A maker of welding power sources sells complete sets to fabricators of tanks, girders and ship sections. It needs a submerged arc welding tractor to go with its 1,000 A sources, about 300 a year. The tractor runs on the plate and welds a seam that lies beside it. It makes butt welds with the torch upright and fillet welds with the torch leaning into the corner. Sometimes the torch must also swing round ahead of the carriage or behind it.

It carries its own wire and flux. One operator sets it up, corrects the torch by hand while it welds, and reads and sets everything at the machine. With the drive off, it must roll freely by hand to the start of the next seam, yet stay put on a slope when its drive is engaged. It works indoors among flux dust, hot slag and grinding grit. The wire is live during the weld, and no frame or handle may become so.

| Need | Target or limit |
|---|---|
| Welding current | 1,000 A at 60% duty |
| Supply for the drives, from the source | 110 V DC, 200 W continuous at most |
| Travel | 0.2 to 1.3 m/min, pull 300 N |
| Wire | 4 mm, with change parts for 3 and 5 mm |
| Wire feed | 0.5 to 2.5 m/min, push 600 N on 4 mm wire |
| Coil (ISO 544) | 25 kg, bore 300 mm, width 100 mm |
| Flux | 5 litres or more; up to 10 kg |
| Sideways correction | 60 mm or more |
| Tip above plate, torch upright | 25 to 70 mm |
| Fillet, torch at 45° | tip within 30 mm of the plate |
| Lean along the seam | 30° or more each way |
| Size, torch upright | 1,150 mm across the seam, 650 mm along it, 950 mm high |
| Mass without wire and flux | 70 kg at most |
| Slope without tipping (IEC 60974) | 10°, in every setting and load |

## Design

**What the seam and the loads ask**

The torch hangs outside the wheels, and the consumables weigh 35 kg. I estimate the head with its hopper at 13 kg, so 23 kg with flux. With its centre 420 mm from the column, it bends the support by 23 × 9.81 × 0.42 = 95 N m. The coil and its reel weigh about 29 kg. Where these masses sit decides the layout.

**A beam with the coil as counterweight**

| Choice | Taken | Alternative, and why it loses |
|---|---|---|
| Place of the coil | Far end of a cross beam, with the control box | Beside the head: 52 kg act about 250 mm outside the tyres, or 128 N m. The rest of the machine holds back only about 80 N m, so it falls over on level ground. |
| Travel reduction | Two 30:1 worm stages | One stage: 3,000 / 30 = 100 rpm, or 39 m/min. Spur gears reach the ratio, but roll back on a slope unless a brake is added. |
| Driven axles | Both, joined by a chain | One: half of 97 kg at friction 0.5 grips with 240 N, under the 300 N needed. |
| Height setting | Coarse lift in the column, fine slide at the head | One long head slide: its 196 mm rods grow by 100 mm and flex more. |

The beam is a 45 × 4 mm steel tube. Its weakest section is at the column, where the lift screw passes through 27 mm holes. About 1,390 mm³ of section modulus is left there. The height slide and the beam's own weight add about 10 N m to the 95, and 105 N m gives 76 MPa, even if the clamp round it carries nothing. S235 yields at 235 MPa. The peak at the edges of the holes is still to be worked out.

**Travel and its hold on a slope**

The pull of 300 N on 125 mm tyres takes 19 N m. A 50 W motor of 0.16 N m gives 0.16 × 900 × 0.2 = 29 N m, with 0.2 as the assumed efficiency of both worm stages. At 3,000 rpm the axle turns at 3.33 rpm, which is 1.3 m/min. The motor's worm has a lead angle of 3.6°, so it locks at rest if its friction exceeds 0.06. Jolts can make it creep: the hold on a 10° slope has to be tested under load, and a motor brake added if it slips.

Locked worms would also stop the operator from pushing the tractor. The last worm wheel therefore runs free on the axle until a sprung dog couples it. The dog has 30 teeth, so it drops in within 6.5 mm of any place on the seam.

**Bringing the tip to the seam**

- A dovetail slide with a Tr16 × 4 screw moves the column 70 mm. All of it lies toward the reel, so correction never takes the head further out.
- The column turns 90° each way in a split foot.
- A post in the column lifts the beam by 100 mm.
- Two 16 mm rods give 80 mm of fine height. The loaded head hangs about 172 mm from them: 226 N × 0.172 = 39 N m, or 49 MPa in each rod.
- The head tilts 45° each way about the feed roll's axis and rolls 45° each way about the beam.

At 45° the tip rises to 156 mm above the plate. The lift and the fine slide then take it down 130 mm, to 26 mm.

**Pushing 600 N into a live torch**

At a 20 mm roll radius, 600 N needs 12 N m. A 100 W motor drives a 17:64 spur pair and a 40:1 worm: 0.32 × 150.6 × 0.45 = 21.7 N m, at 20 rpm or 2.5 m/min. The pressure spring gives 490 N, and its arm doubles that to 980 N on the wire. In a serrated 90° vee at friction 0.5, this pushes 980 × 1.41 × 0.5 = 690 N. With 4 mm wire, the pressure knob bottoms on its stud before it can overload the spring or the shaft. With 5 mm wire the stud no longer guards them. A stud about 4 mm longer must join the 5 mm parts; until then the operator must keep the knob three turns back.

Three grooved rolls straighten the wire. The outer two, 54 mm apart, sit on one slider set by a thumb screw.

The feed plate, rolls and torch are live. A 6 mm phenolic plate, sleeves round its four screws and a phenolic roll hub and cap separate them from the gearbox. Acetal bushes insulate the reel and the wire guides. Another phenolic bush keeps the flux outlet off the contact tube. The straightener's screw, the reel's four knobs and the screw of the pointer's clamp sit on live metal. Wing screws and nuts of bare steel would be live in the operator's hand, so these have closed plastic heads. The pressure knob needs one too, but its order doesn't ask for it yet.

**Materials and processes at 300 a year**

| Pieces | Material | Process, and what it asks |
|---|---|---|
| Carriage body | cast iron | Sand cast, then milled: 1.5° draft, 5 mm walls, 2.5 mm machining stock |
| Wheels; tyres | A356; natural rubber | Sand cast and turned; moulded and bonded |
| Slide base, saddle | cast iron | Milled from bar, ways and dovetail in one set-up |
| Column foot, rear bracket | ductile iron | Milled |
| Column, post, beam | steel S235 | Turned from tube |
| Gear cases, clamps, feed plate | aluminium 6061-T6 | Milled; clamps bored before they are slit |
| Axles, gear shafts | steel C45 | Turned, keyseats milled |
| Lead screws; nuts | 11SMnPb30; phosphor bronze | Turned, threads chased |
| Feed and pressure rolls | tool steel O1 | Turned and hardened |
| Terminal block; tube and tip | copper | Milled; turned |
| Hopper, control box | steel DC01 | Laser-cut, folded and welded |
| Head insulators | phenolic laminate | Milled or turned |

Motors, worm sets, bearings, chain, levers, switches and meters are bought.

**Leads, assembly and service**

Two 150 mm² silicone leads share the current: 500 × √0.6 = 387 A r.m.s. each. Lined clips on the beam's clamp take their drag, and a loop leaves the torch free to move. The two motor plugs have different pin counts, so they cannot be swapped.

The travel reducer is built on the bench with its axle. It enters the body from below through open slots and comes out the same way, with its wheels. The slide base and saddle are on the body by then. Next come the cross screw, column, beam, reel and box, and last the height slide, feed head, torch and hopper. Contact tip and guide bushes change without opening a gearbox. One side of the reel comes off on four knobs for a new coil.

**Check against the brief**

| Target | Verdict |
|---|---|
| 1,000 A at 60% | To be tested for heating; 387 A in each lead |
| 110 V, 200 W | Met: 1.7 A, or 187 W, for the motors, and about 5 W for the controls |
| Travel speed | Top met, 1.3 m/min; steadiness at 0.2 to be tested |
| Pull 300 N | To be tested: the motor suffices, but with coil and hopper empty, 62 kg at friction 0.5 grips with little more, 304 N |
| Wire 3, 4, 5 mm | 4 mm met. The rolls take 3 and 5 mm too, but the tips and pressure studs for these aren't in the model yet and must be drawn |
| Wire feed speed | Top met, 2.5 m/min; low end to be tested |
| Push 600 N | To be tested; 690 N calculated |
| Coil | Bore met: 293 mm drum. Width to be tested: 112 mm between the sides gives a 100 mm coil 112 − 100 = 12 mm of play, where sides 100 mm apart would leave none. The widest coil of this size that ISO 544 allows must still be compared with the 112 mm, and bought coils tried |
| Flux | Met with the head upright: 5.6 litres below the sieve. At 45° the hopper's 36° floor runs 9° uphill and holds flux back. A 30° lean along the seam leaves its 44° floor at 14°, too flat for flux to slide. The hopper therefore needs a joint that keeps it level both ways |
| Sideways 60 mm | Met: 70 mm |
| Upright tip, 25 to 70 mm | Met: from 10 mm, where the pointer touches the plate, up to 85 mm |
| Fillet within 30 mm | Met: 26 mm, with the pointer drawn up 10 mm to clear the plate |
| Lean 30° | Met: the joint turns 45°, and at 30° either way the tip still comes down to 25 mm |
| Size | Met: about 1,010 × 590 × 820 mm |
| 70 kg | To be weighed: specified at 55 kg; the sum of the pieces is nearer 62 kg |
| Slope of 10° | **Missed** in some settings |
| Dust, slag and grit | Not shown: the ways and slide rods have no wipers, and hot slag damages natural rubber. Wipers and heat-resistant tyres must be added |
| Set and read at the machine | In part: knobs set current, feed and travel, and meters show volts and amps. Both speeds still need a scale |
| No live frame | To be tested on every machine |
| No live handle | Not yet met: the pressure knob must be ordered with a closed plastic head. Such heads cover the straightener's screw, the reel's knobs and the screw of the pointer's clamp. The feed plate, contact tube and reel beside them stay live, and may be touched only with the power source switched off; guards over them must be added |

The slope is the main weakness. I estimate 17° with a full coil, but 8° with an empty reel and a full hopper. The worst upright setting leaves 7.5°. With the column swivelled and the head leaning both ways to its stops, 5.5° is left. Ballast or a shorter beam would cost mass or reach, so the track and the wheelbase must both grow until the tractor stands on 10° in every setting and load. How far has to be worked out from the weighed parts. Whether the torch then still swings past the wheels with the cross slide wound in has to be checked, and the larger body may use up the 8 kg left below the mass limit.

Thin wire is another. On 3 mm wire the spring gives only about 370 N with its knob home, so the push falls to about 520 N. A stud about 3 mm shorter, to be added to the 3 mm parts, would bring the 690 N back. The drive controller's software is still to be written. The tip is plain copper and will need regular changing.

The model that follows still has the small carriage and the other faults named above. It must not be released for building until they are mended.

design.py (build123d, millimetres) builds the pieces and their assembly, and ends with product, the parts list, where each made piece names the folder of its shop programs. Its other words: bodies: what moves as one, the first standing still; joins: how the copies of a body hold; joints: a tree, each at 0 in the pose drawn; stops: copies that meet at the end of a range; couples: gears, screws, belts and cables; followers: pushed along until they touch; rolls: how it runs on the floor; springs: their two ends; cables: drawn only; order: each copy with the way it comes from, and how far; show: about six seconds of the product at work; along: threaded on before the wire is fixed; carries: the load of its use; yearly: how many are made in a year; spec: the ratings, loads, sizes and flows of such a product; drives: what moves each axis; tools: tool points with their payload; harnesses: wires and cables with their ends, holds and runs, cut to length; tolerances: datums, sizes and fits that matter, by piece. Part 1 of 5:

FILE: design.py
"""X is the travel, the head hangs at -Y, reel and control box at +Y."""

import functools
import math

from build123d import *


X, Y, Z = Vector(1, 0, 0), Vector(0, 1, 0), Vector(0, 0, 1)
CUT = Mode.SUBTRACT
PITCH = {3: 0.5, 4: 0.7, 5: 0.8, 6: 1, 8: 1.25, 10: 1.5, 12: 1.75, 16: 2}
KEYWAY = {3: (1.8, 1.4), 4: (2.5, 1.8), 5: (3, 2.3), 6: (3.5, 2.8), 8: (4, 3.3)}  # DIN 6885: depth in shaft and hub, by width
RUN, TIGHT, K5, PLAY = 0.06, 0.04, 0.01, 0.2  # running fit, press fit and bearing seat on the diameter; end play
LEAD_IN, SLIT, STOCK = 0.5, 7, 2.5  # chamfer at fits; slit of a clamp; machining stock on castings
EDGE_BREAK = 0.2  # what the brush takes off the cut edges of sheet
SHIM = 0.5  # behind a bearing cap; picked from 0.1 to 1 at assembly, for 0.1 of end play
DRAFT = math.tan(math.radians(1.5))
WIRE = 4  # the electrode
TR16, TR12 = (16, 4), (12, 3)  # lead screws: diameter and pitch
TR16_END, TR12_END, CROSS_NUT_MOUTH = 2.5, 2, 19  # both ends of each thread are chamfered past its root
CLUTCH_SPRING, PRESSURE_SPRING, DRAG_SPRING, DRAG_L = (2.5, 42), (3.5, 21), (3, 26), 20  # wire and outside diameter

# Carriage
BODY_FRONT, BODY_REAR, BODY_HALF, BODY_WALL = -222, 230, 122, 5
RIM_Z, DECK_Z, HOOD_Z, HOOD_END, DECK_START = 33, 103, 146, -62, -28
BOSS_Y, BOSS_D = 125, 78
WHEEL_D, WHEEL_RIM, WHEEL_W, WHEEL_Y, WHEEL_HUB, SPOKES = 125, 109, 24, 133, 5, 5
AXLE_Z, AXLE_D, JOURNAL_D, AXLE_END = WHEEL_D / 2, 25, 20, 156
CHAIN_PITCH, CHAIN_LINKS, CHAIN_H, CHAIN_PIN, SPROCKET_TEETH, SPROCKET_T, SPROCKET_L = 9.525, 86, 8.2, (3.28, 13.5), 15, 5.3, 25  # ISO 606 06B-1
SPROCKET_R = CHAIN_PITCH / 2 / math.sin(math.pi / SPROCKET_TEETH)
WHEELBASE, CHAIN_LIFT = 337, 18.5  # the tensioner lifts the lower strand until 0.15 of slack is left
AXLE_X = (-150, -150 + WHEELBASE)
BEARING_Y, SPACER_L, CAP_D, CAP_T, WAVE_H, FLANGE = 114, 6, 50, 6, 2, 4
CAP_SCREWS = [(32, 0), (0, 32), (0, -32)]  # above and beside the axle
SHOULDER_Y = -BEARING_Y + SPACER_L + SPROCKET_L
CHAIN_Y = -BEARING_Y + SPACER_L + SPROCKET_T / 2
WHEEL_KEY_Y, SPROCKET_KEY_Y, DOG_KEY_Y = 147, -95, -62
COVER_T, FRONT_Z, FRONT_SCREWS = 1.5, 70, (-55, 55)
COVER_SCREWS = [(x, y) for x in (BODY_FRONT + 10, BODY_REAR - 10) for y in (-75, 75)]
PLUG_AT, PLUG_D = (-18, 56), 25  # inspection hole beside the chain tensioner
OILER_AT = (-184, -96)  # oil hole over the chain
GLAND_AT, CLIP_AT = (140, 96), (4, 94)
ROLLER_Y, ROLLER_SPACER = CHAIN_Y + 6.1, 5  # room for the chain's pins and its connecting link, whose clip faces the bracket
ROLLER_D, TENSIONER_T, TENSIONER_Y, TENSIONER_SLOT = 16, 5, ROLLER_Y + ROLLER_SPACER, (43, 58)
TENSIONER_SCREWS = [(x, -71) for x in (-12, 5)]
CHAIN_ROLLERS = [(x, AXLE_Z + rise - (CHAIN_H + ROLLER_D + 0.1) / 2) for x, rise in ((PLUG_AT[0], CHAIN_LIFT - SPROCKET_R), (26, SPROCKET_R))]

# Travel reducer: two worm stages of 30:1 in grease
# All worm sets are stock ones, with ground worms and throated wheels; at the rated torques their flanks bear 260 MPa at most
FIRST_STAGE, LAST_STAGE = (1, 16, 30), (2, 24, 30)  # module, worm's pitch diameter, wheel's teeth
CASE_Y, CASE_LID, CASE_FLOOR, CASE_BACK = -10, -32, 8, 18
CASE_FRONT, CASE_END, CASE_TOP, CASE_BOTTOM = -193, -62, 136, 23
CASE_ROOM, LID_T, LAY_PCD = 70, 10, 44
LID_SCREWS = [(z, x) for z in (-23, 23) for x in (-33, 33)]
MOTOR_X, MOTOR_PCD, MOTOR_L, WORM_PIN_Y = -90, 64, 95, 7
WORM_BORE, WORM_HUB_L, WORM_SPACER_L, LAY_WORM_L, FEED_WORM_L = 12, 12, 20, 32, 26
LAY_WHEEL = MOTOR_X - AXLE_X[0]  # places on the lay shaft, from the middle of its worm
LAY_BEARINGS, LAY_SPACER = (-39, LAY_WHEEL + 7.5), LAY_WORM_L / 2 + WORM_HUB_L
CASE_SCREWS = [(x, y) for x in (-170, -100) for y in (-24, 8)]

# Clutch
CLUTCH_Y, CLUTCH_TOP, CLUTCH_THROW, CLUTCH_TURN = -58, 152, 2, 195
HANDLE_Z, HANDLE_ANGLE, HANDLE_SEAT, CLUTCH_STOP_R = 196, -50, 6.5, 17.5
HANDLE_D, HANDLE_L, HANDLE_BEND, HANDLE_DROOP, HANDLE_GRIP = 18, 68, 54, 48, 26
CLUTCH_BOSS_Z, DOG_FACE, DOG_FLANGE, DOG_L, HUB_D, HUB_LAND = 97, -49, 11.5, 24, 35, 40
DOG_TEETH, DOG_RING, DOG_GAP, DOG_H = 30, (38, 45), 2.5, 2.5  # they drop in within 6.5 mm of any place on the seam

# Cross slide
COLUMN_X, COLUMN_Y, CROSS_Z = 45, 15, 70
CROSS_RANGE, BASE_Y = (0, 70), (-105, 120)  # the travel lies toward the reel, so that the head never outweighs the carriage
BASE_Z, WAY_Z, DOVETAIL_H, DOVETAIL_HALF, GIB_T, SADDLE_Z = 105, 110, 12, 42, 6, 135
DOVETAIL_RUN = math.tan(math.radians(30))
BASE_SCREWS = [(x, y) for x in (-24, 24) for y in (-92, 92)]
GIB_SCREWS = (-55, 0, 55)
SADDLE_HALF, SADDLE_L, NUT_D, CROSS_BOSS, CROSS_WHEEL_Y, CROSS_PCD = 70, 164, 24, 16, -158, 30

# Column, lift and beam
FOOT_AF, FOOT_H, FOOT_ANGLE, FOOT_R, FOOT_LUG = 140, 18, 135, 62, 84
FOOT_SCREWS = (112.5, 157.5, 202.5, 247.5)  # far from the slit, so that both jaws can close
FLANGE_D, FLANGE_H, SWIVEL_STOP_R, SWIVEL = 100, 12, 38, 90
COLUMN_D, COLLAR_D, COLUMN_TOP, POST_D, POST_BORE, POST_Z = 62, 68, 335, 50, 38, (251, 478)
LIFT_RANGE = (-100, 0)  # with the height slide it brings the tip of a torch at 45 degrees to 26 mm above the plate
COLLAR_Z, LIFT_NUT_TOP, LIFT_TIP, LIFT_THREAD, THRUST_H = 323, 270, 240, 135, 9
THRUST_BORE = 27  # through cross clamp and beam; the 51101 goes in on its screw
BEAM_D, BEAM_BORE, BEAM_Z, BEAM_Y = 45, 37, 505, (-220, 356)
TEE_HALF, TEE_L, TEE_BOTTOM, TEE_TOP, TEE_SEAT, TEE_LUG = 32, 66, -62, 40, 32, 33
TEE_SCREWS, POST_SCREWS = (-20, 20), (-53, -36)
TIE_BAR_Z, TIE_BAR_T, LEAD_CLIPS = -20, 5, (56, 84)
LEAD_D, LEAD_RISE, LEAD_SCREW = 18, 11.8, 17  # a clip's bore, the height of its axis and the way to its screw
LEAD_CLIP_AT = [Location((side * reach, 0, TIE_BAR_T), (0, 0, 90 + 90 * side * inward)) for reach, inward in zip(LEAD_CLIPS, (1, -1)) for side in (1, -1)]
LUG_HALF = 16  # half the width over the two lugs of a clamp

# Head roll and height slide
ROLL, ROLL_W, ROLL_LUG, ROLL_TOP = 45, 32, -42, 42
ROLL_SCREWS = [(-16, 31), (16, 31)]
GUIDE_L, GUIDE_FRONT, GUIDE_HALF, GUIDE_BOTTOM, ROD_D, ROD_HALF = 76, -42, 24, -35, 16, 24
SLIDE_Y = BEAM_Y[0] - GUIDE_L / 2
HEIGHT_RANGE, NUT_FLANGE, YOKE_T, ROD_SEAT = (-30, 50), 3, 12, 32
YOKE_Z = BEAM_Z + ROLL_TOP + NUT_FLANGE - HEIGHT_RANGE[0]
BRACKET_TOP = BEAM_Z + GUIDE_BOTTOM - HEIGHT_RANGE[1]

# Head: sizes from the feed roll's axis, with the wire in the plane x = 0
TILT_Y, TILT_Z, TILT_POSE, TILT, TILT_STOP_R, TILT_LEVER_Y = -375, 395, 5, 45, 38, 58
BRACKET_BOTTOM = -22
NOSE_D, NOSE_X, NOSE_PCD, GEARBOX_X, GEARBOX_Y, GEARBOX_TOP, GEARBOX_BOTTOM = 64, 31, 52, (59, 139), (-58, 45), 48, -80
FEED_STAGE, SPUR_TEETH, SPUR_SWING = (1.5, 21, 40), (17, 64), 22.5  # 150.6:1 in all, spur module 1
FEED_X, FEED_BEARINGS, WORM_BEARINGS, WORM_CAP_PCD = 99, (40, 122), (-54, 33), 36
WHEEL_ROOM, COVER_PCD, SHAFT_SQUARE, FEED_NIPPLE = 68, 77, 13, (FEED_X, -20, -64)
SPUR_Y, SPUR_W, SPUR_ROOM, SPUR_CASE_L, FEED_MOTOR_PCD, FEED_MOTOR_L, PINION_PIN = 47, 10, 17, 28, 42, 120, 11
SPUR_SCREWS = [(FEED_X + x, z) for x in (-32, 32) for z in (-72, 33)]
SPUR_DOWELS = [(FEED_X - 34, 15), (FEED_X + 34, -61)]
PLATE_X, PLATE_EDGE = (11, 25), -62
ROLL_D, ROLL_HEX, SERRATION = 40, 27, (0.5, 82)  # module and teeth
WIRE_Y = -(ROLL_D + WIRE) / 2
ARM_PIVOT, ARM_BACK, ARM_FRONT, PIN_SCREW_X, STUD_Z, SPRING_L = (-53, -36), -72, -13.9, -10.2, 36, 28
STUD_L = 90  # the pressure knob bottoms on its stud before it overloads spring and feed shaft
IDLER_D, SLIDER_Z, IDLER_PITCH, WINDOW_HALF = 28, -97, 27, 35  # the two set rolls lie inside the wire's cast and bend it back over the fixed one
IDLER_Y, SLIDER_Y = WIRE_Y - (IDLER_D + WIRE) / 2, WIRE_Y + (IDLER_D + WIRE) / 2
SET_ROLL_Z = (SLIDER_Z + IDLER_PITCH, SLIDER_Z - IDLER_PITCH)
INLET_TOP, INLET_FACE, GUIDE_SCREW_Z = 72, -42, 50
INLET_SCREWS = [(-5, 36), (-5, 62)]
BAR_T, BAR_SCREWS = 18, (-80, -125)
BLOCK_Z, BLOCK_HALF, BLOCK_SCREWS, LUG_Y = (-190, -150), 16, (-160, -180), 12
TUBE_D, TUBE_END, TIP_END, TIP_MOUTH = 24, -325, -360, 9.5
OUTLET_TOP, OUTLET_END, OUTLET_D, INLET_Z, INLET_ANGLE, INLET_START, INLET_END = -262, -354, 44, -332, 45, 23, 75
BUSH_D, BUSH_Z, BUSH_L = 30, OUTLET_TOP - 20, 32
POINTER_Z, POINTER_R, POINTER_ANGLE = -238, 44, 132

# Hopper
HOPPER_AT, HOPPER_HALF, HOPPER_T = (160, -74), (78.5, 101.5), 1.2
HOPPER_TOP, HOPPER_KNEE, HOPPER_MOUTH, MOUTH_HALF = 280, 118, 52, 11
TRAY_T, TRAY_ANGLE, TRAY_SINK, TRAY_RISE = 1, 60, 12, 40
GATE_D, GATE_Z, GATE_LEVER, SPOUT_D, SPOUT_END, HOSE_BORE, HOSE_D = 25, 27, -26, 40, 4, 20, 26
GATE_STOP, GATE_TURN = (16.5, 155), 90  # radius and angle of the stop pin
HOPPER_SCREW_PCD, GUSSET_T, DOUBLER_T = 54, 5, 3

# Reel and wire guides
REEL_Y, REEL_X, REEL_W, REEL_D, RING_WIRE, SPIDER_T, DRUM_T = 232, 96, 112, 404, 6, 4, 1.5
COIL_BORE, COIL_D, COIL_W, DRUM_D = 300, 385, 100, 293  # seat for a 25 kg coil to ISO 544, with 12 of play and a bore from 295
TIE_R, REEL_HUB, SPINDLE_D, SPINDLE_X = 135, 45, 25, 88
REEL_L = REEL_W + 2 * SPIDER_T
GUIDE_POST_Y, GUIDE_POST_TOP, GUIDE_ARM, EYE_D = 340, 805, 90, 34
STALK_Y, STALK_RISE, STALK_BEND, STALK_ANGLE, STALK_L = 42, 30, 20, 50, 60
STALK_TURN = -25  # toward the plane of the feed rolls, so that the live wire clears the height slide at every tilt

# Control box: x to the right along the panel, y up, z out of the panel
BOX_W, BOX_H, BOX_D, BOX_T, BOX_LIP, PANEL_T = 290, 224, 150, 1.2, 18, 1.5
BOX_PIVOT_X, BOX_PIVOT, BOX_ANGLE, BOX_DROP, BOX_STOP_R, BOX_LUG_T = -80, 32, 34, 34, 17, 4
PANEL_SCREWS = [(x, y) for x in (-132, 0, 132) for y in (-102, 102)]
LUG_SCREWS = [(x, y) for x in (-28, 28) for y in (60, 90)]
START_AT, STOP_AT, HALT_AT = (-112, 52), (-112, 0), (-112, -74)
INCH_AT = [(-68, -74), (-26, -74)]
TOGGLE_AT = [(-112, -36), (18, -74), (62, -74), (106, -74), (90, 36)]
KNOB_AT = [(-52, -24), (19, -24), (90, -24)]
VOLTMETER_AT, AMMETER_AT, METER_STUD = (-52, 38), (19, 38), 24
BOARD_W, BOARD_H, BOARD_Y, BOARD_RISE = 220, 130, -25, 10
BOARD_SCREWS = [(x, y) for x in (-104, 0, 104) for y in (-59, 59)]
BOARD_PLUGS = {  # series, place and nets; within a series each has its own number of ways
    "J1": ("VH", (-86, -48), ("+110V", "GND")),
    "J2": ("XH", (-18, -50), ("WELD_A", "WELD_B", "AMPS_SET", "GND")),
    "J3": ("VH", (-64, -48), ("BUS", None, "SWITCHED")),
    "J4": ("VH", (86, -48), ("TRAVEL_A", None, None, "TRAVEL_B")),
    "J5": ("VH", (84, 48), ("FEED_A", None, None, None, None, "FEED_B")),
    "J6": ("XH", (-76, 50), ("+12V", "SAFE", "SAFE", "HOLD", "HOLD", "RUN", "HOLD", "DOWN", "HOLD", "UP")),
    "J7": ("XH", (-20, 50), ("SAFE", "REVERSE", "RUN", "DRIVE", "RUN", "AUTO", "RUN", "WELD")),
    "J8": ("XH", (20, 50), ("AMPS_HIGH", "AMPS_SET", "GND", "+5V", "FEED_SET", "GND", "+5V", "TRAVEL_SET", "GND")),
    "J9": ("VH", (22, -56), ("VOLTS+", None, "VOLTS-", None, "PE")),
}
SOCKET_DEPTH, SOCKET_Y, CONTROL_SOCKET = -105, (45, -15), (-60, -85)
EARTH_AT, PANEL_EARTH_AT, BOND_AT = (-100, 70), (122, 0), (62, 76)


def centres(stage):
    module, worm, teeth = stage
    return (worm + module * teeth) / 2


LAY_Z = AXLE_Z + centres(LAST_STAGE)
MOTOR_Z = LAY_Z - centres(FIRST_STAGE)
WORM_Z = -centres(FEED_STAGE)
SPUR_WAY = Z.rotate(Axis.Y, SPUR_SWING)
PINION_X, _, PINION_Z = Vector(FEED_X, 0, WORM_Z) + SPUR_WAY * sum(SPUR_TEETH) / 2


# Features

def polar(r, angle):
    return r * math.cos(math.radians(angle)), r * math.sin(math.radians(angle))


def bolt_circle(pcd, count=4, start=45, about=(0, 0)):
    return [(about[0] + u, about[1] + v) for u, v in (polar(pcd / 2, start + 360 * k / count) for k in range(count))]


def at(point, way=Z, x=None):
    """The place whose z runs along way."""
    return Location(Plane(point, x or (Y if abs(Vector(way).X) > 0.9 else X), way))


def block(xs, ys, zs, mode=Mode.ADD):
    with Locations([(sum(xs) / 2, sum(ys) / 2, sum(zs) / 2)]):
        Box(*(abs(b - a) for a, b in (xs, ys, zs)), mode=mode)


def boss(point, way, d, length, mode=Mode.ADD):
    with Locations(Plane(point, z_dir=way)):
        Cylinder(d / 2, length, align=(Align.CENTER, Align.CENTER, Align.MIN), mode=mode)


def outline(*corners):
    """A sketch through corners (u, v) or (u, v, radius)."""
    points = [c[:2] for c in corners]
    if sum(a[0] * b[1] - a[1] * b[0] for a, b in zip(points, points[1:] + points[:1])) < 0:
        points.reverse()
    with BuildSketch(mode=Mode.PRIVATE) as sketch:
        Polygon(*points, align=None)
        for u, v, radius in (c for c in corners if len(c) == 3):
            fillet(sketch.vertices().sort_by_distance((u, v, 0))[0], radius)
    return sketch.sketch


def oblong(us, vs, radius):
    return outline((us[0], vs[0], radius), (us[1], vs[0], radius), (us[1], vs[1], radius), (us[0], vs[1], radius))


def slot(a, b, width):
    with BuildSketch(mode=Mode.PRIVATE) as sketch:
        SlotCenterPoint(((a[0] + b[0]) / 2, (a[1] + b[1]) / 2), b, width)
    return sketch.sketch


def arc_slot(radius, start, sweep_angle, width):
    with BuildSketch(mode=Mode.PRIVATE) as sketch:
        SlotArc(Edge.make_three_point_arc(*(polar(radius, start + sweep_angle * k / 2) for k in range(3))), width)
    return sketch.sketch


def pad(sketch, axis, start, end, mode=Mode.ADD):
    """Extrudes a sketch along "x" (drawn in y, z), "y" (in x, z) or "z" (in x, y)."""
    plane, way = {"x": (Plane.YZ, X), "y": (Plane.XZ, Y), "z": (Plane.XY, Z)}[axis]
    extrude(Pos(way * start) * (plane * sketch), amount=end - start, dir=way, mode=mode)


def turned(*corners, place=Location(), mode=Mode.ADD):
    """Revolves a section about z; its corners are (diameter, z) or (diameter, z, chamfer)."""
    points, section = [Vector(c[0] / 2, c[1]) for c in corners], []
    for k, (corner, p) in enumerate(zip(corners, points)):
        sides = (points[k - 1], points[(k + 1) % len(points)])
        section += [p + (q - p).normalized() * corner[2] for q in sides] if len(corner) == 3 else [p]
    revolve(place * (Plane.XZ * outline(*((p.X, p.Y) for p in section))), Axis.Z.located(place), mode=mode)


def drilled(point, way, d, depth, lead_in=0.0):
    mouth = [(d + 2 * lead_in, 0), (d, lead_in)] if lead_in else [(d, 0)]
    turned((0, 0), *mouth, (d, depth), (0, depth), place=Location(Plane(point, z_dir=way)), mode=CUT)


def counterbored(point, way, size, depth):
    """For a cap screw whose head lies flush."""
    drilled(point, way, {5: 5.5, 6: 6.6, 8: 9}[size], depth)
    drilled(point, way, {5: 9.5, 6: 11, 8: 14}[size], size)


def tapped(point, way, size, depth):
    """A blind thread, with the core drill three pitches deeper."""
    core, floor = round(size - PITCH[size] + 0.01, 1), depth + 3 * PITCH[size]
    turned((0, 0), (size, 0), (size, depth), (core, depth), (core, floor), (0, floor + core / 2 * math.tan(math.radians(20))), place=Location(Plane(point, z_dir=way)), mode=CUT)


def break_edges(sheet, thickness, above=-math.inf):
    """Breaks the cut edges on both sides of a sheet piece; small holes stay square for screws and clinch parts."""
    normals = {}
    for face in sheet.faces():
        for edge in face.edges():
            normals.setdefault(edge, []).append(face.normal_at(edge @ 0.5))
    square_edges = [edge for edge, sides in normals.items() if sides[0].dot(sides[-1]) < 0.5 and edge.center().Z > above]
    chamfer([e for e in square_edges if e.length > 3 * thickness and not (e.is_closed and e.radius < 5)], EDGE_BREAK)


def keyseat(d, width, length, z):
    reach = (length - width) / 2
    pad(slot((0, z - reach), (0, z + reach), width), "x", d / 2 - KEYWAY[width][0], d / 2 + 1, CUT)


def keyway(d, width, zs):
    block((0, d / 2 + KEYWAY[width][1]), (-width / 2, width / 2), zs, CUT)


def helix_angle(stage):
    return math.degrees(math.atan(stage[0] / stage[1]))


def gear_teeth(module, teeth, width, helix=0.0, addendum=1.0):
    """Involute teeth of 20 degrees about z = 0, one of them on +x; the backlash is a tenth of the module."""
    pitch_r, pressure = module * teeth / 2, math.radians(20)
    base, root, tip = pitch_r * math.cos(pressure), pitch_r - 1.25 * module, pitch_r + addendum * module

    def half(r):
        roll = math.acos(min(base / r, 1))
        return math.degrees((math.pi / 2 - 0.1) / teeth + math.tan(pressure) - pressure - math.tan(roll) + roll)

    twist = math.degrees(width * math.tan(math.radians(helix)) / pitch_r)
    start = max(base, root)
    flank, edges = (start, (2 * start + tip) / 3, tip), []
    for k in range(teeth):
        a = 360 * k / teeth - twist / 2
        up, down = ([polar(r, a + side * half(r)) for r in flank] for side in (-1, 1))
        feet = [polar(root, a + turn) for turn in (-half(root), half(root), 360 / teeth - half(root))]
        edges += [Edge.make_three_point_arc(*up), Edge.make_three_point_arc(up[2], polar(tip, a), down[2]), Edge.make_three_point_arc(*down), Edge.make_line(*feet[1:])]
        if base > root:
            edges += [Edge.make_line(feet[0], up[0]), Edge.make_line(down[0], feet[1])]
    face = Pos(0, 0, -width / 2) * Face(Wire(edges))
    add(Solid.extrude_linear_with_rotation(face, (0, 0, -width / 2), (0, 0, width), twist) if helix else Solid.extrude(face, Z * width))


def helical_groove(d, lead, width, flank, depths, zs, place=Location()):
    """Right-handed, single start, on +x at z = 0; it has its width on the diameter d, and depths run from floor to mouth."""
    slope = math.copysign(math.tan(math.radians(flank)), depths[1])
    gap = outline(*((d / 2 + h, side * (width / 2 + h * slope)) for side in (1, -1) for h in depths[::side]))
    turn = Solid.sweep((Plane.XZ * gap).face(), Wire([Edge.make_helix(lead, lead, d / 2)]), is_frenet=True)
    for k in range(math.floor(zs[0] / lead - 0.45), math.ceil(zs[1] / lead + 0.45)):
        add(place * Pos(0, 0, k * lead) * turn, mode=CUT)


def worm_thread(stage, length):
    module, d, _ = stage
    helical_groove(d, math.pi * module, math.pi * module / 2, 20, (-1.25 * module, 1.2 * module), (-length / 2, length / 2))


def lead_thread(size, zs, nut=False, place=Location()):
    """Trapezoidal to ISO 2904, with 0.2 of end play. A nut's place is that of its screw."""
    (d, pitch), out = size, 1 if nut else -1
    depths = (out * (pitch / 4 + 0.25), -out * (pitch / 4 + 0.2))
    helical_groove(d - pitch / 2, pitch, pitch / 2 + PLAY / 2, 15, depths, zs, place * Rot(0, 0, 180 * nut))


# Carriage

def body_skin(wall):
    """The carriage's outside, or with a wall the room in it; drafted from the parting under the rim."""
    foot, corner = RIM_Z - STOCK - bool(wall), wall * 0.47
    front, rear, half, rise = BODY_FRONT + wall, BODY_REAR - wall, BODY_HALF - wall, HOOD_Z + 10 - foot
    with BuildPart(mode=Mode.PRIVATE) as skin:
        pad(outline((front, foot), (rear, foot), (rear - (DECK_Z - foot) * DRAFT, DECK_Z - wall, 22 - wall), (DECK_START - corner, DECK_Z - wall, 5 + wall),
                    (HOOD_END - corner, HOOD_Z - wall, 22 - wall), (front + (HOOD_Z - foot) * DRAFT, HOOD_Z - wall, 32 - wall)), "y", -half - 1, half + 1)
        pad(outline((-half, foot), (half, foot), (half - rise * DRAFT, foot + rise), (rise * DRAFT - half, foot + rise)), "x", front - 1, rear + 1, Mode.INTERSECT)
        fillet([e for e in skin.edges() if abs(e.center().Y) > half - 10 and e.center().Z > foot + 1], 3 if wall else 7)
    return skin.part


def side_boss(x, z, d, side):
    """A round-topped pad on the side wall, run down to the parting."""
    foot = RIM_Z - STOCK
    flare = (z - foot) * DRAFT
    with BuildPart(mode=Mode.PRIVATE) as lump:
        boss((x, side * (BODY_HALF - 8), z), Y * side, d, 20)
        pad(outline((x - d / 2 - flare, foot), (x + d / 2 + flare, foot), (x + d / 2, z), (x - d / 2, z)), "y", side * (BODY_HALF - 8), side * (BODY_HALF + 12))
        face = BOSS_Y + STOCK + 1
        pad(outline((side * face, foot), (side * 100, foot), (side * 100, 0), (side * 140, 0), (side * 140, foot + 80), (side * (face - 80 * DRAFT), foot + 80)), "x", x - d, x + d, CUT)
    return lump.part


def cast_boss(point, way, d, height):
    turned((0, 0), (d + 4 * height * DRAFT, 0), (d, height), (0, height), place=at(point, way))


def body_core():
    with BuildPart(mode=Mode.PRIVATE) as room:
        add(body_skin(BODY_WALL))
        for x, y in COVER_SCREWS:
            extrude(Pos(0, 0, HOOD_Z) * slot((x, y), (x + math.copysign(12, x), y), 20), amount=RIM_Z - STOCK - 2 - HOOD_Z, taper=1.5, mode=CUT)
        for (x, y), d, z in [*((p, 16, CASE_TOP) for p in CASE_SCREWS), ((AXLE_X[0], CLUTCH_Y), 26, CLUTCH_BOSS_Z)]:
            turned((0, z - STOCK), (d, z - STOCK), (d + 2.5, HOOD_Z), (0, HOOD_Z), place=Pos(x, y), mode=CUT)
    return room.part


def body_pattern():
    with BuildPart(mode=Mode.PRIVATE) as casting:
        add(body_skin(0))
        for x in AXLE_X:
            for side in (-1, 1):
                add(side_boss(x, AXLE_Z, BOSS_D, side))
        add(side_boss(COLUMN_X, CROSS_Z, 44, -1))
        extrude(Pos(BODY_FRONT, 0, RIM_Z - STOCK) * oblong((-4, 4), (-108, 108), 3), amount=13, taper=3)  # the lip under the front cover
        extrude(Pos(COLUMN_X, 0, DECK_Z - 1) * oblong((-66, 66), (-107, 107), 8), amount=BASE_Z + STOCK - DECK_Z + 1, taper=5)
        cast_boss((AXLE_X[0], CLUTCH_Y, HOOD_Z - 1), Z, 48, CLUTCH_TOP + STOCK - HOOD_Z + 1)
        cast_boss((*OILER_AT, HOOD_Z - 1), Z, 22, CLUTCH_TOP + STOCK - HOOD_Z + 1)
        cast_boss((*GLAND_AT, DECK_Z - 1), Z, 26, BASE_Z + STOCK - DECK_Z + 1)
        for z in (DECK_Z, HOOD_Z):
            deck = casting.faces().filter_by(Plane.XY).filter_by_position(Axis.Z, z - 0.1, z + 0.1)[0]
            fillet([edge for wire in deck.inner_wires() for edge in wire.edges()], 2)
    return casting.part


FRONT_WAY = Vector(-1, 0, DRAFT).normalized()
FRONT = at((BODY_FRONT + (FRONT_Z - RIM_Z + STOCK) * DRAFT, 0, FRONT_Z), FRONT_WAY)


def make_carriage_body():
    with BuildPart() as body:
        add(body_pattern())
        add(body_core(), mode=CUT)
        block((-250, 250), (-150, 150), (0, RIM_Z), CUT)
        block((DECK_START + 5, 250), (-150, 150), (BASE_Z, 200), CUT)
        block((-250, 0), (-150, 150), (CLUTCH_TOP, 200), CUT)
        for side in (-1, 1):
            block((-250, 250), (side * BOSS_Y, side * 150), (0, 200), CUT)
            for x in AXLE_X:
                pad(slot((x, 0), (x, AXLE_Z), CAP_D), "y", side * 111, side * 130, CUT)  # each axle drops out whole, with caps, wheels and drive
                for z, u in CAP_SCREWS:
                    drilled((x + u, side * BOSS_Y, AXLE_Z + z), -Y * side, 5, 12)
        for y, d in [(CASE_Y, 25), *((y, 5) for y in FRONT_SCREWS)]:
            drilled(FRONT.position + Y * y, -FRONT_WAY, d, 8)
        for x, y in COVER_SCREWS:
            tapped((x, y, RIM_Z), Z, 5, 12)
        for x, y in CASE_SCREWS:
            drilled((x, y, CASE_TOP), -Z, 22, 5)
            drilled((x, y, HOOD_Z), -Z, 6.6, 12, 3.45)
        drilled((AXLE_X[0], CLUTCH_Y, CLUTCH_BOSS_Z), -Z, 30, 5)
        drilled((AXLE_X[0], CLUTCH_Y, CLUTCH_TOP), -Z, 16, CLUTCH_TOP - CLUTCH_BOSS_Z, LEAD_IN)
        drilled((AXLE_X[0], CLUTCH_Y + CLUTCH_STOP_R, CLUTCH_TOP), -Z, 4, 8)
        drilled((*OILER_AT, CLUTCH_TOP), -Z, 8, 14)
        drilled((*GLAND_AT, BASE_Z), -Z, 16, 10)
        for x, y in (CLIP_AT, *TENSIONER_SCREWS, *((COLUMN_X + x, y) for x, y in BASE_SCREWS)):
            drilled((x, y, BASE_Z), -Z, 6, 10)
        pad(slot(*((COLUMN_X, COLUMN_Y + y) for y in CROSS_RANGE), NUT_D + 6), "z", BASE_Z - 10, BASE_Z, CUT)
        drilled((COLUMN_X, -BOSS_Y, CROSS_Z), Y, 17, 14)
        drilled((COLUMN_X, -BOSS_Y, CROSS_Z), Y, 22, FLANGE + PLAY)
        for x, z in bolt_circle(CROSS_PCD, 2, 0, (COLUMN_X, CROSS_Z)):
            drilled((x, -BOSS_Y, z), Y, 5, 12)
        drilled((PLUG_AT[0], -BOSS_Y, PLUG_AT[1]), Y, PLUG_D, 14)
        drilled((PLUG_AT[0], -BOSS_Y, PLUG_AT[1]), Y, PLUG_D + 9, BOSS_Y - BODY_HALF + 2.7)
    return body.part


def make_bottom_cover(blank=False):
    with BuildPart() as cover:
        pad(oblong((BODY_FRONT + 1, BODY_REAR - 1), (1 - BODY_HALF, BODY_HALF - 1), 7), "z", 0, COVER_T)
        pad(oblong((CASE_FRONT - 1, AXLE_X[0] + 48), (CASE_LID - LID_T - 7, CASE_BACK + 1), 2), "z", 0, COVER_T, CUT)
        with Locations(COVER_SCREWS):
            Hole(3)
        if not blank:
            break_edges(cover, COVER_T)
    return cover.part


def make_front_cover():
    """Over the way to the reducer's grease nipple."""
    with BuildPart() as cover:
        pad(oblong((-100, 100), (-24, 24), 6), "z", 0, COVER_T)
        with Locations([(y, 0) for y in FRONT_SCREWS]):
            Hole(3)
    return cover.part


def make_chain_bracket():
    """One roller tightens the lower strand, the other carries the upper one over the cross screw.."""
    t, y, top = TENSIONER_T, TENSIONER_Y, DECK_Z - BODY_WALL
    (slot_x, _), (x, z) = CHAIN_ROLLERS
    with BuildPart() as bracket:
        pad(outline((y, 35), (y + t, 35), (y + t, top - t, t), (y + 36, top - t), (y + 36, top), (y, top, 2 * t)), "x", slot_x - 10, x + 9)
        pad(outline((slot_x - 10, top), (slot_x - 10, 35, 5), (slot_x + 10, 35, 5), (x + 9, z - 10, 5), (x + 9, z + 9, 5), (14, z + 9, 3), (14, top)), "y", y, y + 36, Mode.INTERSECT)
        pad(slot(*((slot_x, v) for v in TENSIONER_SLOT), 6.4), "y", y, y + t, CUT)
        drilled((x, y, z), Y, 6.4, t)
        for u, v in TENSIONER_SCREWS:
            drilled((u, v, top), -Z, 6.6, t)
    return bracket.part


WEB_Z = (13, 20)


def wheel_casting():
    """Parted at the web's inner face."""
    low, high, stock = *WEB_Z, 2
    rim = WHEEL_RIM + 2 * stock
    with BuildPart(mode=Mode.PRIVATE) as casting:
        section = outline((0, WHEEL_HUB - stock), (18, WHEEL_HUB - stock), (19, low, 3), (47.5, low, 3), (48.5, -stock), (rim / 2, -stock), (rim / 2 + 0.5, low),
                          (rim / 2, WHEEL_W + stock), (49, WHEEL_W + stock), (46.5, high, 3), (19.5, high, 3), (17.5, WHEEL_W + stock), (0, WHEEL_W + stock))
        revolve(Plane.XZ * section, Axis.Z)
        for k in range(SPOKES):
            turn = Rot(0, 0, 36 + 360 * k / SPOKES)
            loft([turn * Pos(0, 0, z) * outline((18 - 2 * e, 0, 4 + e), (43 + e, -14.4 - 1.7 * e, 4 + e), (43 + e, 14.4 + 1.7 * e, 4 + e)) for z, e in ((low - 1, 0), (high + 1, 0.6))], ruled=True, mode=CUT)
    return casting.part


def make_wheel(blank=False):
    with BuildPart() as wheel:
        turned((JOURNAL_D, WHEEL_HUB, LEAD_IN), (42, WHEEL_HUB), (42, 0), (WHEEL_RIM, 0, LEAD_IN), (WHEEL_RIM, WHEEL_W, LEAD_IN), (JOURNAL_D, WHEEL_W))
        if not blank:
            add(wheel_casting(), mode=Mode.INTERSECT)
            keyway(JOURNAL_D, 6, (0, WHEEL_W))
    return wheel.part


def make_tyre():
    with BuildPart() as tyre:
        turned((WHEEL_RIM, 0), (WHEEL_D, 0), (WHEEL_D, WHEEL_W), (WHEEL_RIM, WHEEL_W))
        fillet(tyre.edges().filter_by(GeomType.CIRCLE).group_by(SortBy.RADIUS)[-1], 3)
    return tyre.part


def make_axle(driven=False):
    with BuildPart() as axle:
        turned((0, -AXLE_END), (JOURNAL_D + K5, -AXLE_END, 1), (JOURNAL_D + K5, SHOULDER_Y), (AXLE_D - RUN, SHOULDER_Y, LEAD_IN), (AXLE_D - RUN, BEARING_Y, LEAD_IN),
               (JOURNAL_D + K5, BEARING_Y), (JOURNAL_D + K5, AXLE_END, 1), (0, AXLE_END))
        for side in (-1, 1):
            keyseat(JOURNAL_D, 6, 14, side * WHEEL_KEY_Y)
            tapped((0, 0, side * AXLE_END), -Z * side, 8, 16)
        keyseat(JOURNAL_D, 6, 14, SPROCKET_KEY_Y)
        if driven:
            keyseat(AXLE_D, 8, 20, DOG_KEY_Y)
    return axle.part


def make_drive_axle():
    return make_axle(driven=True)


def make_axle_cap():
    """A 6004 slides in it, against a shim on the head's side and a wave washer on the reel's.."""
    seat = BEARING_Y + 12 + WAVE_H - BOSS_Y
    with BuildPart() as cap:
        turned((42, -11, LEAD_IN), (CAP_D - RUN, -11, LEAD_IN), (CAP_D - RUN, 0), (BOSS_D, 0), (BOSS_D, CAP_T, LEAD_IN), (30, CAP_T), (30, seat), (42, seat))
        with Locations(CAP_SCREWS):
            Hole(2.75)
    return cap.part


def ring(bore, d, length, edge=0.0):
    with BuildPart() as part:
        turned(*((*c, edge) if edge else c for c in ((bore, 0), (d, 0), (d, length), (bore, length))))
    return part.part


def make_axle_spacer():
    return ring(JOURNAL_D + 0.2, 26, SPACER_L)


def make_travel_case():
    x = AXLE_X[0]
    with BuildPart() as case:
        pad(outline((CASE_FRONT, CASE_BOTTOM, 14), (x + 43, CASE_BOTTOM, 14), (x + 43, 50, 9), (CASE_END, 50, 6), (CASE_END, CASE_TOP - 14, 6), (CASE_END - 14, CASE_TOP, 6),
                    (CASE_FRONT, CASE_TOP, 4)), "y", CASE_LID, CASE_BACK)
        drilled((x, CASE_LID, AXLE_Z), Y, CASE_ROOM, CASE_FLOOR - CASE_LID, LEAD_IN)
        drilled((x, CASE_BACK, AXLE_Z), -Y, HUB_D + 2, LID_T)
        drilled((x, CASE_BACK, AXLE_Z), -Y, 47, 7, LEAD_IN)
        seat = x + LAY_BEARINGS[1] - CASE_FRONT
        drilled((CASE_FRONT, CASE_Y, LAY_Z), X, 35, seat, LEAD_IN)
        drilled((CASE_FRONT, CASE_Y, LAY_Z), X, 32, seat + 10)
        drilled((CASE_FRONT, CASE_Y, LAY_Z), X, 26, seat + 12)
        drilled((CASE_FRONT, CASE_Y, FRONT_Z), X, 6, 12)
        drilled((MOTOR_X, CASE_BACK, MOTOR_Z), -Y, 22, 43, LEAD_IN)
        for z, u in LID_SCREWS:
            tapped((x + u, CASE_LID, AXLE_Z + z), Y, 5, 12)
        for y, z in bolt_circle(LAY_PCD, about=(CASE_Y, LAY_Z)):
            tapped((CASE_FRONT, y, z), X, 4, 9)
        for u, z in bolt_circle(MOTOR_PCD, about=(MOTOR_X, MOTOR_Z)):
            tapped((u, CASE_BACK, z), -Y, 4, 9)
        for u, y in CASE_SCREWS:
            tapped((u, y, CASE_TOP), -Z, 6, 12)
    return case.part


def make_travel_lid():
    with BuildPart() as lid:
        turned((HUB_LAND + 2, -2), (CASE_ROOM - RUN, -2, LEAD_IN), (CASE_ROOM - RUN, 0), (92, 0), (92, LID_T, 1), (52, LID_T, LEAD_IN), (52, LID_T - 7), (HUB_LAND + 2, LID_T - 7))
        with Locations(LID_SCREWS):
            Hole(2.75)
    return lid.part


def bearing_cap(bore, pcd):
    """Its spigot bears on the outer ring, through a shim."""
    end = SHIM - 3.9
    with BuildPart() as cap:
        turned((0, -2), (bore - 8, -2), (bore - 8, end), (bore - RUN, end, LEAD_IN), (bore - RUN, 0), (pcd + 8, 0), (pcd + 8, FLANGE, LEAD_IN), (0, FLANGE))
        with Locations(bolt_circle(pcd)):
            Hole(2.25)
    return cap.part


def make_lay_shaft_cap():
    return bearing_cap(35, LAY_PCD)


LAY_PIN, FEED_PIN = (LAY_WORM_L + WORM_HUB_L) / 2, -(FEED_WORM_L + WORM_HUB_L) / 2


def make_lay_shaft():
    (front, rear), collar = LAY_BEARINGS, -LAY_WORM_L / 2
    with BuildPart() as shaft:
        turned((0, front), (15 + K5, front, LEAD_IN), (15 + K5, front + 11), (18, front + 11), (18, collar), (WORM_BORE + K5, collar), (WORM_BORE + K5, rear + 10, LEAD_IN), (0, rear + 10))
        drilled((7, 0, LAY_PIN), -X, 4, 14)
        keyseat(WORM_BORE, 4, 14, LAY_WHEEL - 3)
    return shaft.part


def make_worm_spacer():  # takes a worm's thrust on to the bearing
    return ring(WORM_BORE + PLAY, 16, WORM_SPACER_L)


def toothed(module, teeth, width, blank):
    if blank:
        Cylinder(module * (teeth + 2) / 2, width)
    else:
        gear_teeth(module, teeth, width)


def face_teeth(start, zs):
    """Radial gaps in the clutch ring; start is in pitches."""
    gap = slot((DOG_RING[0] / 2 - 1, 0), (DOG_RING[1] / 2 + 1, 0), DOG_GAP)
    for k in range(DOG_TEETH):
        pad(Rot(0, 0, 360 * (start + k) / DOG_TEETH) * gap, "z", *zs, CUT)


AXLE_WHEEL_Z = (CASE_LID + 2 + PLAY - CASE_Y, CASE_FLOOR - PLAY - CASE_Y)
HUB_FACE = DOG_FACE - CASE_Y
HUB_ROOT = HUB_FACE + DOG_H + 0.3


def make_clutch_hub(blank=False):
    """Carries the last worm wheel, and runs free on the axle until the dog enters its teeth.."""
    (inner, outer), flange, shoulder, end = DOG_RING, HUB_FACE + 6, AXLE_WHEEL_Z[0], CASE_BACK + 1 - CASE_Y
    with BuildPart() as hub:
        turned((AXLE_D, HUB_ROOT), (inner, HUB_ROOT), (inner, HUB_FACE), (outer, HUB_FACE), (outer, flange), (HUB_LAND, flange), (HUB_LAND, shoulder, 1), (HUB_D + TIGHT, shoulder),
               (HUB_D + TIGHT, end, 1), (AXLE_D, end, LEAD_IN))
        if not blank:
            face_teeth(0, (HUB_FACE, HUB_ROOT))
            keyseat(HUB_D, 5, 25, 0)
    return hub.part


def make_clutch_dog(blank=False):
    inner, outer = DOG_RING
    with BuildPart() as dog:
        turned((AXLE_D, -DOG_L, LEAD_IN), (36, -DOG_L, 1), (36, -DOG_FLANGE - 3), (56, -DOG_FLANGE - 3), (56, -DOG_FLANGE), (outer, -DOG_FLANGE), (outer, DOG_H), (inner, DOG_H), (inner, 0), (AXLE_D, 0))
        if not blank:
            face_teeth(0.5, (0, DOG_H))
            block((0, AXLE_D / 2 + KEYWAY[8][1]), (-4.03, 4.03), (-DOG_L, 0), CUT)
    return dog.part


SPRING_SEAT, SPRING_END = SHOULDER_Y + 2, DOG_FACE - DOG_FLANGE - 3


def coil_spring(wire, d, length):
    return ring(d - 2 * wire, d, length)


def make_clutch_spring():
    return coil_spring(*CLUTCH_SPRING, SPRING_END - SPRING_SEAT)


CLUTCH_FOOT = AXLE_Z + 31 - CLUTCH_TOP


def make_clutch_shaft(blank=False):
    """The eccentric pin at its foot draws the dog back; past dead centre the dog's spring holds it on the stop."""
    foot, groove, top = CLUTCH_FOOT, CLUTCH_BOSS_Z - CLUTCH_TOP - 0.1, HANDLE_Z - CLUTCH_TOP
    with BuildPart() as shaft:
        turned((0, foot - 7), (16 - RUN, foot - 7), (16 - RUN, groove - 1.1), (15.2, groove - 1.1), (15.2, groove), (16 - RUN, groove), (16 - RUN, 0), (40, 0), (40, 5, LEAD_IN), (22, 5), (22, top + 13, 3), (0, top + 13))
        if not blank:
            block((-9, 9), (-9, 9), (foot - 7, foot), CUT)
            boss((*polar(CLUTCH_THROW, 90 - HANDLE_ANGLE), foot), -Z, 8, 7)
            pad(arc_slot(CLUTCH_STOP_R, 90 - HANDLE_ANGLE + 11.5, CLUTCH_TURN - 23, 11), "z", 0, 5, CUT)
            drilled((11, 0, top), -X, HANDLE_D + 0.5, 11 - HANDLE_SEAT)
            drilled((-11, 0, top), X, 14.5, 3)
            drilled((11, 0, top), -X, 9, 22)
    return shaft.part


HANDLE_WAY = X.rotate(Axis.Y, HANDLE_DROOP)
HANDLE_KNEE = Vector(HANDLE_L, 0, -HANDLE_BEND)


def make_clutch_handle():
    with BuildPart() as handle:
        boss((0, 0, 0), X, HANDLE_D, HANDLE_L)
        revolve(handle.faces().sort_by(Axis.X)[-1], Axis(HANDLE_KNEE, Y), HANDLE_DROOP)
        extrude(handle.faces().filter_by(GeomType.PLANE).sort_by(Axis.X)[-1], amount=HANDLE_GRIP, dir=HANDLE_WAY)
        chamfer(handle.faces().filter_by(GeomType.PLANE).edges(), 1)
        tapped((0, 0, 0), X, 8, 18)
    return handle.part


# Cross slide

def dovetail(z, gib=0.0):
    """Half the dovetail's width at z above the ways."""
    return DOVETAIL_HALF + gib - (DOVETAIL_H - z) * DOVETAIL_RUN


def make_slide_base():
    way = WAY_Z - BASE_Z
    with BuildPart() as base:
        pad(oblong((-64, 64), BASE_Y, 6), "z", 0, way)
        pad(outline((-dovetail(0), way), (dovetail(0), way), (DOVETAIL_HALF, way + DOVETAIL_H), (-DOVETAIL_HALF, way + DOVETAIL_H)), "y", *BASE_Y)
        for side in (-1, 1):
            block((side * (DOVETAIL_HALF - 0.6), side * 50), BASE_Y, (way + 5, 30), CUT)
        pad(slot((0, COLUMN_Y + CROSS_RANGE[0] + 1), (0, COLUMN_Y + CROSS_RANGE[1] - 1), NUT_D + 2), "z", 0, 30, CUT)  # its ends stop the nut
        for x, y in BASE_SCREWS:
            counterbored((x, y, way + DOVETAIL_H), -Z, 6, 30)
    return base.part


def make_saddle():
    top, roof = SADDLE_Z - WAY_Z, DOVETAIL_H + 0.5
    with BuildPart() as saddle:
        pad(oblong((-SADDLE_HALF, SADDLE_HALF), (-SADDLE_L / 2, SADDLE_L / 2), 10), "z", 0, top)
        pad(outline((-dovetail(0, 0.04), 0), (dovetail(0, GIB_T + 0.5), 0), (dovetail(roof, GIB_T + 0.5), roof), (-dovetail(roof, 0.04), roof)), "y", -90, 90, CUT)
        drilled((0, 0, roof), Z, NUT_D, 3, LEAD_IN)
        drilled((0, 0, top), -Z, 9, top, 4.7)
        drilled((SWIVEL_STOP_R, 0, top), -Z, 6, 8)
        for angle in FOOT_SCREWS:
            drilled((*polar(FOOT_R, angle + FOOT_ANGLE), top), -Z, 8, top)
        for y in GIB_SCREWS:
            drilled((SADDLE_HALF, y, DOVETAIL_H / 2), -X, 6, 28)
    return saddle.part


GIB_SEAT = dovetail(DOVETAIL_H / 2, GIB_T) - 2.5


def make_gib():
    with BuildPart() as gib:
        pad(outline(*((dovetail(z, g), z) for z, g in ((PLAY, 0.04), (PLAY, GIB_T), (DOVETAIL_H, GIB_T), (DOVETAIL_H, 0.04)))), "y", -70, 70)
        for y in GIB_SCREWS:
            drilled((GIB_SEAT, y, DOVETAIL_H / 2), X, 6.1, 8)
    return gib.part


def make_cross_nut():
    top = WAY_Z + DOVETAIL_H + 3.5 - CROSS_Z
    with BuildPart() as nut:
        turned((0, -14), (NUT_D - 0.03, -14, 1), (NUT_D - 0.03, top, LEAD_IN), (0, top))
        tapped((0, 0, top), -Z, 8, 14)
        drilled((0, -15, 0), Y, TR16[0] - TR16[1], 30)
        for side in (-1, 1):
            turned((0, -1), (CROSS_NUT_MOUTH + 2, -1), (0, CROSS_NUT_MOUTH / 2), place=at((0, side * NUT_D / 2, 0), -Y * side), mode=CUT)
        lead_thread(TR16, (BOSS_Y + COLUMN_Y - NUT_D / 2, BOSS_Y + COLUMN_Y + NUT_D / 2), True, at((0, -BOSS_Y - COLUMN_Y, 0), Y))
    return nut.part


CROSS_THREAD = (BOSS_Y + COLUMN_Y + CROSS_RANGE[0] - 15, BOSS_Y + COLUMN_Y + CROSS_RANGE[1] + 13)


def make_cross_screw(blank=False):
    end, (start, tip) = CROSS_WHEEL_Y + BOSS_Y, CROSS_THREAD
    with BuildPart() as screw:
        turned((0, end - 20), (12 - RUN, end - 20, LEAD_IN), (12 - RUN, 0.1), (21, 0.1), (21, FLANGE + 0.1), (13, FLANGE + 0.1), (13, start - 8), (11, start - 8), (11, start),
               (16, start + TR16_END), (16, tip, TR16_END), (0, tip))
        if not blank:
            lead_thread(TR16, CROSS_THREAD)
            drilled((7, 0, end - 8), -X, 4, 14)
    return screw.part


def make_cross_bearing():
    with BuildPart() as bearing:
        turned((12, 0, LEAD_IN), (42, 0), (42, CROSS_BOSS - 1, LEAD_IN), (19, CROSS_BOSS - 1), (19, 30, 1), (12, 30))
        for x, y in bolt_circle(CROSS_PCD, 2, 0):
            drilled((x, y, 0), Z, 5.5, CROSS_BOSS)
    return bearing.part


# Column, lift and beam

def make_column_foot():
    corner = FOOT_AF / 2 / math.cos(math.radians(22.5))
    with BuildPart() as foot:
        pad(outline((FOOT_LUG + 11, -LUG_HALF, 3), (FOOT_LUG + 11, LUG_HALF, 3), (FOOT_AF / 2, LUG_HALF, 5.5), *((*polar(corner, 22.5 + 45 * k), 14) for k in range(8)), (FOOT_AF / 2, -LUG_HALF, 5.5)), "z", 0, FOOT_H)
        drilled((0, 0, 0), Z, FLANGE_D, FLANGE_H + 0.1, LEAD_IN)
        Hole(COLUMN_D / 2 + 7)
        block((0, 100), (-SLIT / 2, SLIT / 2), (0, FOOT_H), CUT)
        for angle in FOOT_SCREWS:
            counterbored((*polar(FOOT_R, angle), FOOT_H), -Z, 8, FOOT_H)
        drilled((FOOT_LUG, -LUG_HALF, FOOT_H / 2), Y, 9, LUG_HALF)
        drilled((FOOT_LUG, 0, FOOT_H / 2), Y, 8, LUG_HALF)
    return foot.part


def make_column_flange():
    with BuildPart() as flange:
        turned((24, 0), (FLANGE_D - RUN, 0, LEAD_IN), (FLANGE_D - RUN, FLANGE_H, LEAD_IN), (POST_D - 0.1, FLANGE_H), (POST_D - 0.1, FLANGE_H + 3, LEAD_IN), (POST_BORE - 2, FLANGE_H + 3),
               (POST_BORE - 2, FLANGE_H + 10, LEAD_IN), (24, FLANGE_H + 10, LEAD_IN))
        pad(arc_slot(SWIVEL_STOP_R, 0.75 - SWIVEL, 2 * SWIVEL - 1.5, 7), "z", 0, 5, CUT)
    return flange.part


COLUMN_Z = SADDLE_Z + FLANGE_H


def make_column():
    top, screws = COLUMN_TOP - COLUMN_Z, COLLAR_Z - COLUMN_Z
    with BuildPart() as column:
        turned((POST_D, 0), (COLUMN_D, 0), (COLUMN_D, screws - 13), (COLLAR_D, screws - 10), (COLLAR_D, top, 2), (POST_D, top, 1))  # the collar carries two threads
        drilled((0, COLLAR_D / 2, screws), -Y, 14, 1)
        drilled((0, COLLAR_D / 2, screws), -Y, 8, 12)
        drilled((COLLAR_D / 2, 0, screws), -X, 8, 12)
    return column.part

def make_post():
    length, guide = POST_Z[1] - POST_Z[0], COLLAR_Z - POST_Z[0]
    with BuildPart() as post:
        turned((POST_BORE, 0), (POST_D - RUN, 0, 1), (POST_D - RUN, length, 1), (POST_BORE, length))
        pad(slot((0, guide - LIFT_RANGE[1] + 0.1), (0, guide - LIFT_RANGE[0] - 0.1), 8.2), "y", 10, 30, CUT)  # guides and stops the lift
        for z in POST_SCREWS:
            drilled((0, -POST_D / 2, BEAM_Z + z - POST_Z[0]), Y, 6, POST_D)
    return post.part


LIFT_NUT_Z, LIFT_NUT_L = COLUMN_Z + 10, 26
LIFT_NUT_BORE, LIFT_NUT_POINT = 17, 118  # the drill's point chamfers the inner end of the thread


def make_lift_nut(blank=False):
    top = LIFT_NUT_TOP - LIFT_NUT_Z
    floor, cone = top - LIFT_NUT_L, TR16_END / math.tan(math.radians(LIFT_NUT_POINT / 2))
    with BuildPart() as nut:
        turned((LIFT_NUT_BORE, -18), (24 + TIGHT, -18, LEAD_IN), (24 + TIGHT, 0), (27, 0), (27, top, 1), (12, top, TR16_END), (12, floor + cone), (LIFT_NUT_BORE, floor))
        if not blank:
            lead_thread(TR16, (LIFT_NUT_TOP - LIFT_NUT_L - LIFT_TIP, LIFT_NUT_TOP - LIFT_TIP), True, Pos(0, 0, LIFT_TIP - LIFT_NUT_Z))
    return nut.part


LIFT_SHOULDER = BEAM_Z + TEE_SEAT - THRUST_H - LIFT_TIP


def make_lift_screw(blank=False):
    shoulder, top = LIFT_SHOULDER, BEAM_Z + TEE_TOP + PLAY - LIFT_TIP
    with BuildPart() as screw:
        turned((0, 0), (16, 0, TR16_END), (16, LIFT_THREAD - TR16_END), (11, LIFT_THREAD), (11, LIFT_THREAD + 8), (16, LIFT_THREAD + 8), (16, shoulder), (12 + K5, shoulder), (12 + K5, shoulder + 4),
               (12 - RUN, shoulder + 5), (12 - RUN, top + 20, LEAD_IN), (0, top + 20))
        if not blank:
            lead_thread(TR16, (0, LIFT_THREAD))
            drilled((7, 0, top + 8), -X, 4, 14)
    return screw.part


def make_cross_clamp():
    with BuildPart() as clamp:
        lug = TEE_LUG + 10
        pad(outline((-TEE_HALF, TEE_BOTTOM, 3), (TEE_HALF, TEE_BOTTOM, 3), (TEE_HALF, -32, 12), (lug, -21, 4), (lug, 21, 2), (24, 21), (24, TEE_TOP, 8), (-TEE_HALF, TEE_TOP, 18)), "y", -TEE_L / 2, TEE_L / 2)
        drilled((0, -TEE_L / 2, 0), Y, BEAM_D, TEE_L, LEAD_IN)
        block((0, lug), (-TEE_L, TEE_L), (-SLIT / 2, SLIT / 2), CUT)
        drilled((0, 0, TEE_BOTTOM), Z, POST_D, POST_Z[1] - BEAM_Z - TEE_BOTTOM, LEAD_IN)
        drilled((0, 0, TEE_BOTTOM), Z, THRUST_BORE, TEE_SEAT - TEE_BOTTOM)  # for a 51101 thrust bearing
        Hole(8)
        for z in POST_SCREWS:
            drilled((0, -TEE_L / 2, z), Y, 6.4, TEE_L)
        for y in TEE_SCREWS:
            drilled((TEE_LUG, y, 21), -Z, 9, 21)
            tapped((TEE_LUG, y, -SLIT / 2), -Z, 8, 13)
            tapped((-TEE_HALF, y, TIE_BAR_Z), X, 6, 12.5)
    return clamp.part


def make_tie_bar(blank=False):  # carries the welding leads
    half = LEAD_CLIPS[1] + LEAD_SCREW + 9
    with BuildPart() as bar:
        pad(oblong((-half, half), (-14, 14), 6), "z", 0, TIE_BAR_T)
        with Locations([(y, 0) for y in TEE_SCREWS]):
            Hole(3.3)
        if not blank:
            with Locations([place * Pos(LEAD_SCREW, 0) for place in LEAD_CLIP_AT]):
                Hole(3)
    return bar.part


ROLL_Y, ROLL_STOP = BEAM_Y[0] + ROLL_W / 2, -10.7
